**Background**

Plasterboard walls and ceilings give a wood screw almost nothing to hold, and nobody can reach behind them to fit a nut. Installers of lamps, curtain rails and cable channels need a toggle bolt that goes in from the room side, opens in the cavity and clamps the fixture to the board. The maker produces small metal fasteners in large series.

**Goals**

- Pass through a hole made with a 14 mm drill.
- Open unaided in the cavity, in a wall or a ceiling, and span at least 45 mm across the hole.
- Fold with finger and thumb, at no more than 3 N on each side.
- Carry 200 N straight out of 12.5 mm plasterboard without any part of the anchor yielding.
- Clamp up to 50 mm of board and fixture together.
- Tighten from the room, first by fingers and then with a 1 x 5.5 mm flat screwdriver, without the hidden end turning along.

**Constraints**

- Fixtures come with holes of 6 to 10 mm, and the anchor must cover them. Their thickness starts at 3 mm.
- The cavity behind a 12.5 mm board can be as shallow as 100 mm.
- The part that stays in view projects no more than 6 mm from the fixture and looks finished.
- Use is indoors and dry, for the life of the wall.
- Volume is 1,000,000 a year, at a factory cost below 1 US dollar each.
- Assembly is by hand in simple nests. There is no riveting or welding station.

## Design

**What the hole and the pull ask for**

The anchor has to grow from under 14 mm to over 45 mm once it is out of sight. Opened, it is a beam across the hole, with the 200 N pull in the middle and the board pushing back near the ends. Each half carries 100 N at about 24 mm from the bolt. That bending load, and the 14 mm circle that everything must fold into, settle most sizes.

**Opening in a ceiling too**

A single bar hinged off centre and swung by its own weight is the cheapest toggle. Above a ceiling the rod stands upright and the heavy end already hangs along it, so nothing turns the bar across the hole. I use two wings and a spring. The wings fold toward the room, so the side of the hole holds them shut on the way in. The board then pushes them further open, and load cannot fold them.

**Wings that nest and stop each other**

With the load on its teeth, a wing sees 100 N x 23.8 mm = 2,380 N mm. A flat strip 11.1 mm wide and 1 mm thick has a section modulus of 1.85 mm³, so it would see about 1,290 MPa. Quarter-hard DC01 yields at 310 MPa. Each wing is therefore a folded channel of the same 1 mm strip, 9.1 mm deep at the pivot and 4.7 mm at the root of its tooth.

The inner wing is 8.7 mm wide and its ears lie inside those of the outer wing, which is 11.1 mm wide. That leaves 0.2 mm of play a side. A flange one degree out of square moves its far edge 0.16 mm.

Because the flanges taper, a back square to the rod would hold the tooth points more than 3 mm short of the board. Each back leans 12 degrees toward the board instead, which brings the flange edges almost parallel to it. A tooth about 0.8 mm high ends each flange. The four teeth bite first, to keep the toggle from turning with the rod.

The webs run past the pivot and butt against each other beside the rod: this is the opening stop. Their ends are mitred 12 degrees so that they meet face to face. The stop force is 2,380 / 4.8 = about 500 N on 4.5 mm², or 110 MPa. A half-round notch of 3.4 mm in each web clears the rod.

**One pin that is also the nut**

The hinge line crosses the rod, so a plain pin cannot pass. A nut block with two separate pivots would work, but it adds pieces and fastening, which the cost aim and the lack of riveting rule out. A round pin of 4.95 mm with a tapped cross hole does both jobs. It turns in 5.1 mm ear holes and gives at least 3.9 mm of thread.

M3 is enough for the rod: 200 N on a root area of 4.5 mm² is 45 MPa, and even soft C10C yields at about 180 MPa. M4 would widen the middle of the pin and both wings by 1 mm, and the folded toggle would need a circle of about 14.6 mm.

**A spring that also holds the pin**

A double torsion spring of 0.35 mm wire has one coil on each side of the rod. Its loop presses on the inner wing and its two legs on the outer one. The coils hang in grooves 0.325 mm deep in the pin, which keep them off the thread and hold the pin in the ears without a rivet.

Each coil has about 83 mm of active wire, so the pair gives 3.7 N mm per radian. Wound up 55 degrees with the wings open, it holds 3.5 N mm. An outer wing weighs about 4.3 g with its centre 11 mm out, which asks for 0.5 N mm. Pinched, with 162 degrees added, the torque is about 14 N mm, or 0.6 N at a tip. Wire of 0.6 mm would be 8.6 times as stiff and break the 3 N limit.

**Head, fixture and rod length**

The toggle cannot pass a 6 mm fixture hole. With a headed screw the installer would have to take the toggle off and thread it on again. With a threaded rod and a separate cap nut, only the cap and washer come off, on the room side.

The cap needs 5 mm of thread, yet it may project only 6 mm. Its 5.2 mm neck therefore sinks through the washer into the fixture, and a cone above the neck centres on the washer's 6 mm hole. The thread is blind: the rod jams at its end, so turning the cap turns the rod. A knurled rim serves the fingers and a 1.2 mm slot the screwdriver.

The washer is 21 mm across and 0.8 mm thick. With the cap hard to one side of a 10 mm hole, it still overlaps the edge by at least 2.7 mm.

The rod is 100 mm long. As supplied, 12.8 mm of it lies beyond the pivot, which leaves 61 mm between the folded tips and the washer.

**Made from coil and wire**

At a million a year every piece earns its own tooling, and all seven are made in house from strip and wire.

- **Wings:** blanked, folded, coined at the mitre and pierced through both ears after folding, so that the holes line up. The inside bend radius is 0.5 mm.
- **Trunnion nut:** headed from C10C wire, grooved between rolls, cross-drilled and tapped.
- **Rod:** C10C wire with its thread rolled from end to end, so no head has to be formed on a long shank.
- **Washer:** pierced and blanked from DC01 strip in one stroke.
- **Cap nut:** headed in C260 brass with a hollow neck, then slotted, knurled, tapped and nickel plated, as it stays in view.
- **Spring:** coiled from spring steel wire and phosphated.

The other steel pieces are zinc plated, and the tapped threads are cut large enough to take the plating.

**Putting it together**

1. Lay the inner wing in a nest and slide the outer wing over its ears until the shoulders butt.
2. Lay in the spring and press its coils down in line with the holes, which winds it up.
3. Push the pin through ears and coils and let go: the coils spring into the grooves.
4. Screw in the rod, then fold and release once, to find any wing that binds.
5. Slip on the washer and run the cap home.

**Check against the brief**

- **14 mm hole:** met at nominal size only; the folded toggle fits a circle of 13.8 mm. Bend tolerance, sprung flanges and plating must share the 0.2 mm left. That sum is still to be done, and if they need more, the wings must become narrower.
- **Span of 45 mm:** met; 50.1 mm overall and 47.7 mm between tooth points.
- **Opens unaided:** met by calculation, with about 7 times a wing's moment of weight.
- **Folding force of 3 N:** met, about 0.6 N.
- **200 N without yielding:** missed locally. Rod and stop have ample reserve, but only 1.35 mm of metal surrounds the ear holes. I estimate peaks of 380 to 440 MPa at their bores on a hard board, with a set under 0.01 mm at the tips. This, and the board's own strength, are to be tested. The pin at its cross hole, the cap's thread and the washer over a 10 mm hole have yet to be calculated. Before release, both wings must change to a 1 mm strip that yields at 500 MPa or more, 14% above the highest estimate, such as a high-strength low-alloy steel. It costs more than DC01, and whether it takes the 0.5 mm bend without cracking has to be tried. The model does not have this stronger strip yet.
- **50 mm grip:** met, 61 mm as supplied.
- **100 mm cavity:** met; the rod ends 83 mm behind a 12.5 mm board under a 3 mm fixture. A shallower cavity needs a shorter rod.
- **Fixture holes of 6 to 10 mm:** met; the neck enters the smallest and the washer covers the largest.
- **Projection of 6 mm:** met, 5.1 mm with the washer. The plated finish is to be judged on samples.
- **Hand assembly without riveting:** met; the spring holds the pin.
- **Tightening:** the slot takes the 1 x 5.5 mm blade. That the teeth hold the toggle still is to be tested.
- **Dry indoor life:** served by the plating; to be tested.
- **Cost:** not costed; a factory cost has to be set against the 1 US dollar limit before release. The combined pin and nut, the shared wing profile and strip, and the headless rod serve it.

One trade-off and two open faults remain. The 0.5 mm pitch means some 39 turns to draw the opened toggle back to the board, even if it is wound up the rod beforehand. The spring wire reaches an estimated 1,800 MPa when pinched, close to its limit, and may take a small set. Its wire grade must be fixed and its opening torque measured after pinching; if too little is left, the wire must be thinner, as the grooves have no room for another turn. If the rod is screwed right out, the toggle is lost in the cavity. The rod's hidden end must get a stop, such as threads crushed after assembly, which the model lacks so far.

design.py (build123d, millimetres) builds the pieces and their assembly, and ends with product, the parts list, where each made piece names the folder of its shop programs. Its other words: bodies: what moves as one, the first standing still; joints: a tree, each at 0 in the pose drawn; after: joints that move first; flexible: thin and springy; stops: copies that meet at the end of a range; springs: their two ends; order: each copy with the way it comes from, and how far; show: about six seconds of the product at work; stands: false if it is held, hung or bolted down; mounted: what a wall, door or bench holds; comes_out: pulls right out; slack: loose by nature, but captive; carries: the load of its use; yearly: how many are made in a year; spec: the ratings, loads, sizes and flows of such a product.

FILE: design.py
from math import acos, atan2, cos, degrees, hypot, pi, radians, sin, tan

from build123d import *


# Rod
THREAD, PITCH = 3, 0.5  # ISO metric M3, 6g in 6H after plating
CORE = THREAD - PITCH
ROD_LENGTH, ROD_CHAMFER = 100, 0.3
ROD_TAIL = 12.8  # from the pivot to the free end

# Wings
SHEET, BEND_R = 1, 0.5
WING_LENGTH = 24.5  # from the pivot to the tip
BACK = 5.2  # from the pivot to the outside of the web
WEB = BACK - SHEET  # and to its inside
SLOPE = 12  # of each back, when open
EAR_R = 3.9  # the inner ears swing inside the outer wing's bends
EAR_HOLE = 5.1
RING_D, RING_ANGLE = 6, 120  # a coined ring round each outer hole leads the nut in
TIP_DEPTH = 4.7  # of the flange, at the root of the tooth
TOOTH_LENGTH, TOOTH_HEIGHT, ROOT_R, POINT_R = 1, 0.9, 0.4, 0.1
TOOTH_ROOT = (WING_LENGTH - TOOTH_LENGTH, TIP_DEPTH - BACK)
TOOTH_POINT = (WING_LENGTH, TIP_DEPTH + TOOTH_HEIGHT - BACK)
EAR_START = degrees(atan2(TOOTH_ROOT[1], TOOTH_ROOT[0]) + acos(EAR_R / hypot(*TOOTH_ROOT)))  # where the flange's edge runs into the ear
SHOULDER = BACK * tan(radians(SLOPE))  # the webs run past the pivot to a mitre, where they butt face to face: the opening stop
NOTCH, NOTCH_X = 3.4, -WEB * tan(radians(SLOPE))  # ISO 273 clearance for M3
INNER_WIDTH, EAR_PLAY = 8.7, 0.2  # the ears stay free though the flanges spring out of square
OUTER_WIDTH = INNER_WIDTH + 2 * (SHEET + EAR_PLAY)
OUTER_FACES = Plane.XZ.offset(OUTER_WIDTH / 2), Plane.ZX.offset(OUTER_WIDTH / 2)

# Trunnion nut
PIVOT_PLAY, PROUD, END_ROUND = 0.15, 0.5, 0.4  # each plain end stands proud of its ear
TRUNNION, NUT_LENGTH = EAR_HOLE - PIVOT_PLAY, OUTER_WIDTH + 2 * PROUD
WAIST, GROOVE_D = 3.4, 4.3  # a groove on each side keeps a coil off the thread, and the coils keep the nut in
GROOVE_WIDTH = (INNER_WIDTH - WAIST) / 2 - SHEET  # out to the inner ear

# Double torsion spring: its loop presses on the inner wing, its two legs on the outer wing
WIRE, COIL_R = 0.35, 3.6
TURNS, COIL_PITCH = 3, 0.36  # of each coil
LEG_ANGLE = 4.5  # between each leg and its web
LOOP_R = 0.8  # corners of the loop that joins the coils
PRELOAD = 55  # degrees that it is wound up with the wings open
WRAP = 360 * TURNS + 2 * (SLOPE - LEG_ANGLE)
COIL_LENGTH, COIL_LEAD = COIL_PITCH * WRAP / 360, degrees(atan2(COIL_PITCH, 2 * pi * COIL_R))
COIL_X = COIL_R - (WIRE + GROOVE_D) / 2  # the legs press the coils into the back of their grooves
COIL_Y = (WAIST + GROOVE_WIDTH - COIL_LENGTH) / 2  # where each coil begins
LEG = (WEB - WIRE / 2 + COIL_X * cos(radians(SLOPE)) - COIL_R * cos(radians(LEG_ANGLE))) / sin(radians(LEG_ANGLE))  # ends on the web

# Washer
WASHER_D, WASHER_HOLE, WASHER_SHEET = 21, 6, 0.8  # it bears on the fixture, and its hole takes the cap's neck
WASHER_X = COIL_X + COIL_R + WIRE / 2  # it lies against the coils
WASHER_PUSH = 0.9  # the coils float on the nut, so it can push them back until it meets the wings

# Cap nut
CAP_LENGTH, CAP_D = 8.5, 8.3
NECK_LENGTH, NECK_D = 4, 5.2
CONE, RIM, RIM_ROUND = 0.8, 2.1, 0.8
KNURL_TEETH, KNURL_DEPTH = 30, 0.2
SLOT_WIDTH, SLOT_DEPTH = 1.2, 1  # takes an ISO 2380 blade of 1 x 5.5
CAP_THREAD, CAP_HOLE = 5, 6.5  # depths; the rod jams at the thread's end, so the cap drives it
MOUTH = 3.2  # countersink where the rod enters nut and cap
CAP_X = ROD_LENGTH - ROD_TAIL - CAP_THREAD

# Places and travels
PIVOT = (0, 0, WING_LENGTH * cos(radians(SLOPE)) + BACK * sin(radians(SLOPE)))
SPRING_PLACE = Pos(PIVOT) * Pos(COIL_X, 0) * Rot(-90, 0, 180 - SLOPE + LEG_ANGLE)
FOLD, PINCH = 84, 81  # one wing down on the rod; both wings pinched for a 14 mm hole
BOARD, WORKING_LOAD = 12.5, 200  # plasterboard, and newtons in it
PER_MM = 360 / PITCH
ROD_IN, ROD_OUT = CAP_X - WASHER_X, ROD_TAIL + TRUNNION / 2 + PITCH
WASHER_TRAVEL = ROD_IN + NECK_LENGTH + CONE * (WASHER_HOLE - NECK_D) / (CAP_D - NECK_D) - WASHER_SHEET


def channel(width):
    """Outside of a wing's section, before its flanges are cut to their outline."""
    with BuildSketch() as outside:
        with Locations((0, BACK)):
            RectangleRounded(width, 4 * BACK, BEND_R + SHEET)
    return outside.sketch


def wing(width):
    """A tapered channel: the pivot along y, the tip toward +x, the back toward -z."""
    with BuildPart() as part:
        with BuildSketch(Plane.YZ.offset(-EAR_R)):
            add(channel(width))
            offset(amount=-SHEET, mode=Mode.SUBTRACT)
        extrude(amount=EAR_R + WING_LENGTH)
        with BuildSketch(Plane.XZ) as flange:
            ear_start = Vector(EAR_R, 0).rotate(Axis.Z, EAR_START)
            Polygon((0, 0), (-SHOULDER, -BACK), (WING_LENGTH, -BACK), TOOTH_POINT, TOOTH_ROOT, ear_start, align=None)
            for corner, radius in ((TOOTH_ROOT, ROOT_R), (TOOTH_POINT, POINT_R)):
                fillet(flange.vertices().sort_by_distance(corner)[0], radius)
            Circle(EAR_R)
            Circle(EAR_HOLE / 2, mode=Mode.SUBTRACT)
        extrude(amount=width, both=True, mode=Mode.INTERSECT)
        with Locations((NOTCH_X, 0, 0)):
            Hole(NOTCH / 2)
    return part.part


def make_outer_wing():
    with BuildPart() as part:
        add(wing(OUTER_WIDTH))
        with Locations(*OUTER_FACES):
            CounterSinkHole(EAR_HOLE / 2, RING_D / 2, counter_sink_angle=RING_ANGLE)
    return part.part


def make_inner_wing():
    return wing(INNER_WIDTH)


def trunnion_profile():
    """Half section of the plain pin."""
    with BuildSketch() as half:
        Rectangle(TRUNNION / 2, NUT_LENGTH, align=(Align.MIN, Align.CENTER))
        fillet(half.vertices().group_by(Axis.X)[-1], END_ROUND)
    return half.sketch


def make_trunnion_nut():
    with BuildPart() as part:
        with BuildSketch(Plane.XZ):
            add(trunnion_profile())
            with Locations((TRUNNION / 2, 0)), GridLocations(0, WAIST + GROOVE_WIDTH, 1, 2):
                RectangleRounded(TRUNNION - GROOVE_D, GROOVE_WIDTH, WIRE / 2, mode=Mode.SUBTRACT)
        revolve()
        with Locations(Plane.YZ.offset(TRUNNION / 2)):
            CounterSinkHole(THREAD / 2, MOUTH / 2, counter_sink_angle=90)
    return part.part


def spring_path():
    """From the tip of one leg through its coil, the loop and the other coil to the tip of the other leg."""
    with BuildLine() as path:
        coil = Helix(COIL_PITCH, COIL_LENGTH, COIL_R, mode=Mode.PRIVATE).rotate(Axis.X, -COIL_LEAD).translate((0, 0, COIL_Y))
        add(coil)
        Line(coil @ 1, coil @ 1 + LEG * (coil % 1))
        mirror(about=Plane.XY)
        FilletPolyline((COIL_R, 0, COIL_Y), (COIL_R, -LEG, COIL_Y), (COIL_R, -LEG, -COIL_Y), (COIL_R, 0, -COIL_Y), radius=LOOP_R)
    return path.wire()


def make_spring():
    path = spring_path()
    with BuildPart() as part:
        with BuildSketch(Plane(path @ 0, z_dir=path % 0)):
            Circle(WIRE / 2)
        sweep(path=path, is_frenet=True)
    return part.part


def make_rod():
    with BuildPart() as part:
        with BuildSketch():
            Circle(THREAD / 2)
        extrude(amount=ROD_LENGTH)
        chamfer(part.edges().filter_by(GeomType.CIRCLE), ROD_CHAMFER)
    return part.part


def make_washer():
    with BuildPart() as part:
        with BuildSketch():
            Circle(WASHER_D / 2)
            Circle(WASHER_HOLE / 2, mode=Mode.SUBTRACT)
        extrude(amount=WASHER_SHEET)
    return part.part


def cap_profile():
    """Half section of the cap's outside: neck, cone, rim and dome."""
    with BuildSketch() as half:
        with BuildLine():
            side = Polyline((0, CAP_LENGTH), (0, 0), (NECK_D / 2, 0), (NECK_D / 2, NECK_LENGTH),
                            (CAP_D / 2, NECK_LENGTH + CONE), (CAP_D / 2, NECK_LENGTH + CONE + RIM))
            TangentArc(side @ 0, side @ 1, tangent=(1, 0))
        make_face()
        fillet(half.vertices().group_by(Axis.X)[-1], RIM_ROUND)
    return half.sketch


def make_cap_nut():
    with BuildPart() as part:
        with BuildSketch(Plane.XZ):
            add(cap_profile())
        revolve()
        with Locations(-Plane.XY):
            Hole(CORE / 2, CAP_HOLE)
            CounterSinkHole(THREAD / 2, MOUTH / 2, CAP_THREAD, counter_sink_angle=90)
        with BuildSketch(Plane.XY.offset(CAP_LENGTH)):
            Rectangle(CAP_D, SLOT_WIDTH)
        extrude(amount=-SLOT_DEPTH, mode=Mode.SUBTRACT)
        with BuildSketch():  # straight knurl
            with PolarLocations(CAP_D / 2, KNURL_TEETH):
                RegularPolygon(KNURL_DEPTH, 4)
        extrude(amount=CAP_LENGTH, mode=Mode.SUBTRACT)
    return part.part


def on_rod(x):
    return Pos(PIVOT) * Plane.YZ.offset(x).location


def thread(male, start, end):
    return [{"male": male, "d": THREAD, "pitch": PITCH, "from": start, "to": end}]


if __name__ == "__main__":
    assembly = Compound(children=[
        Location(PIVOT, (90, 0, 0)) * make_trunnion_nut(),  # Trunnion nut-1
        Location(PIVOT, (0, 90 + SLOPE, 180)) * make_outer_wing(),  # Outer wing-1
        Location(PIVOT, (0, 90 - SLOPE, 0)) * make_inner_wing(),  # Inner wing-1
        SPRING_PLACE * make_spring(),  # Spring-1
        on_rod(-ROD_TAIL) * make_rod(),  # Rod-1
        on_rod(WASHER_X) * make_washer(),  # Washer-1
        on_rod(CAP_X) * make_cap_nut(),  # Cap nut-1
    ])

product = {
    "name": "Spring toggle bolt M3 x 100",
    "yearly": 1000000,
    "pieces": {
        # Wings and washer are quarter-hard strip, DC01+C390, which yields at 310 MPa
        "Outer wing": {"folder": "outer_wing", "material": "steel DC01", "finish": "zinc steel"},
        "Inner wing": {"folder": "inner_wing", "material": "steel DC01", "finish": "zinc steel"},
        "Trunnion nut": {"folder": "trunnion_nut", "material": "cold-heading steel C10C", "finish": "zinc steel",
                         "threads": thread(False, [-TRUNNION / 2, 0, 0], [TRUNNION / 2, 0, 0])},
        "Spring": {"folder": "spring", "material": "spring steel", "finish": "phosphated steel", "flexible": True},
        "Rod": {"folder": "rod", "material": "cold-heading steel C10C", "finish": "zinc steel",
                "threads": thread(True, [0, 0, 0], [0, 0, ROD_LENGTH])},
        "Washer": {"folder": "washer", "material": "steel DC01", "finish": "zinc steel"},
        "Cap nut": {"folder": "cap_nut", "material": "brass C260", "finish": "nickel",
                    "threads": thread(False, [0, 0, 0], [0, 0, CAP_THREAD])},
    },
    # The spring only hangs in the nut's grooves: loop and legs go with the wings, and its coils shrink as they fold
    "bodies": {"nut": ["Trunnion nut-1", "Spring-1"], "outer wing": ["Outer wing-1"], "inner wing": ["Inner wing-1"],
               "rod": ["Rod-1"], "washer": ["Washer-1"], "cap": ["Cap nut-1"]},
    "joints": [
        # The washer is no lock, it only lies in the way; folded together, the wings meet each other at 82
        {"name": "outer fold", "type": "hinge", "on": "nut", "moves": "outer wing", "at": PIVOT, "axis": [0, 1, 0],
         "range": [0, FOLD], "after": {"washer": WING_LENGTH}},
        {"name": "inner fold", "type": "hinge", "on": "nut", "moves": "inner wing", "at": PIVOT, "axis": [0, -1, 0],
         "range": [0, FOLD], "after": {"washer": WING_LENGTH}},
        {"name": "rod screw", "type": "screw", "on": "nut", "moves": "rod", "at": PIVOT, "axis": [1, 0, 0], "pitch": PITCH,
         "range": [-ROD_IN * PER_MM, ROD_OUT * PER_MM], "comes_out": True},
        {"name": "cap screw", "type": "screw", "on": "rod", "moves": "cap", "at": PIVOT, "axis": [1, 0, 0], "pitch": PITCH,
         "range": [0, CAP_THREAD * PER_MM], "comes_out": True},
        # The washer hangs on the rod without turning with it, and its travel ends wherever the cap stands
        {"name": "washer", "type": "slide", "on": "nut", "moves": "washer", "at": PIVOT, "axis": [1, 0, 0],
         "range": [-WASHER_PUSH, WASHER_TRAVEL], "slack": True},
    ],
    "stops": [
        # Against each other, the open wings still rock 2 degrees as a pair until a notch meets the rod
        {"joint": "outer fold", "at": 0, "between": ["Outer wing-1", "Inner wing-1"]},
        {"joint": "inner fold", "at": 0, "between": ["Inner wing-1", "Outer wing-1"]},
        {"joint": "outer fold", "at": FOLD, "between": ["Outer wing-1", "Rod-1"]},
        {"joint": "inner fold", "at": FOLD, "between": ["Inner wing-1", "Rod-1"]},
        {"joint": "rod screw", "at": -ROD_IN * PER_MM, "between": ["Cap nut-1", "Spring-1"]},  # with no board between; the coils give
        {"joint": "cap screw", "at": 0, "between": ["Cap nut-1", "Rod-1"]},
        {"joint": "washer", "at": -WASHER_PUSH, "between": ["Washer-1", "Inner wing-1"]},
        {"joint": "washer", "at": WASHER_TRAVEL, "between": ["Washer-1", "Cap nut-1"]},
    ],
    "springs": [{"copy": "Spring-1", "from": ["inner wing", (SPRING_PLACE * Pos(COIL_R, -LEG)).position],
                 "to": ["outer wing", SPRING_PLACE * spring_path() @ 1]}],
    "order": [
        {"put": ["Inner wing-1"]},
        {"put": ["Outer wing-1"], "from": [0, 0, 1], "travel": 15},
        {"put": ["Spring-1"], "from": [1, 0, 0], "travel": 15},  # pressing its coils down in line with the ears winds it up
        {"put": ["Trunnion nut-1"], "from": [0, -1, 0], "travel": 15},  # the coils spring into its grooves
        {"put": ["Rod-1"], "from": [1, 0, 0], "travel": 20},
        {"put": ["Washer-1"], "from": [1, 0, 0], "travel": ROD_LENGTH - ROD_TAIL},
        {"put": ["Cap nut-1"], "from": [1, 0, 0], "travel": CAP_LENGTH},
    ],
    "show": [
        {"move": {"washer": WASHER_TRAVEL}, "seconds": 1},
        {"move": {"outer fold": PINCH, "inner fold": PINCH}, "seconds": 1.8},
        {"move": {"outer fold": 0, "inner fold": 0}, "seconds": 0.7},
        {"move": {"rod screw": (BOARD - WASHER_TRAVEL) * PER_MM, "washer": BOARD}, "seconds": 2.5, "steady": True},
    ],
    "carries": [{"on": ["Cap nut-1"], "newtons": WORKING_LOAD, "way": [1, 0, 0]}],
    "stands": False,
    "mounted": ["Outer wing-1", "Inner wing-1"],  # the board only bears on their teeth and edges
    "spec": {"size": [103.5, 21, 50], "grams": 19, "mates": [["Rod-1", "M3"]],
             "loads": [{"on": "Cap nut-1", "newtons": WORKING_LOAD, "way": [1, 0, 0]}]},
}
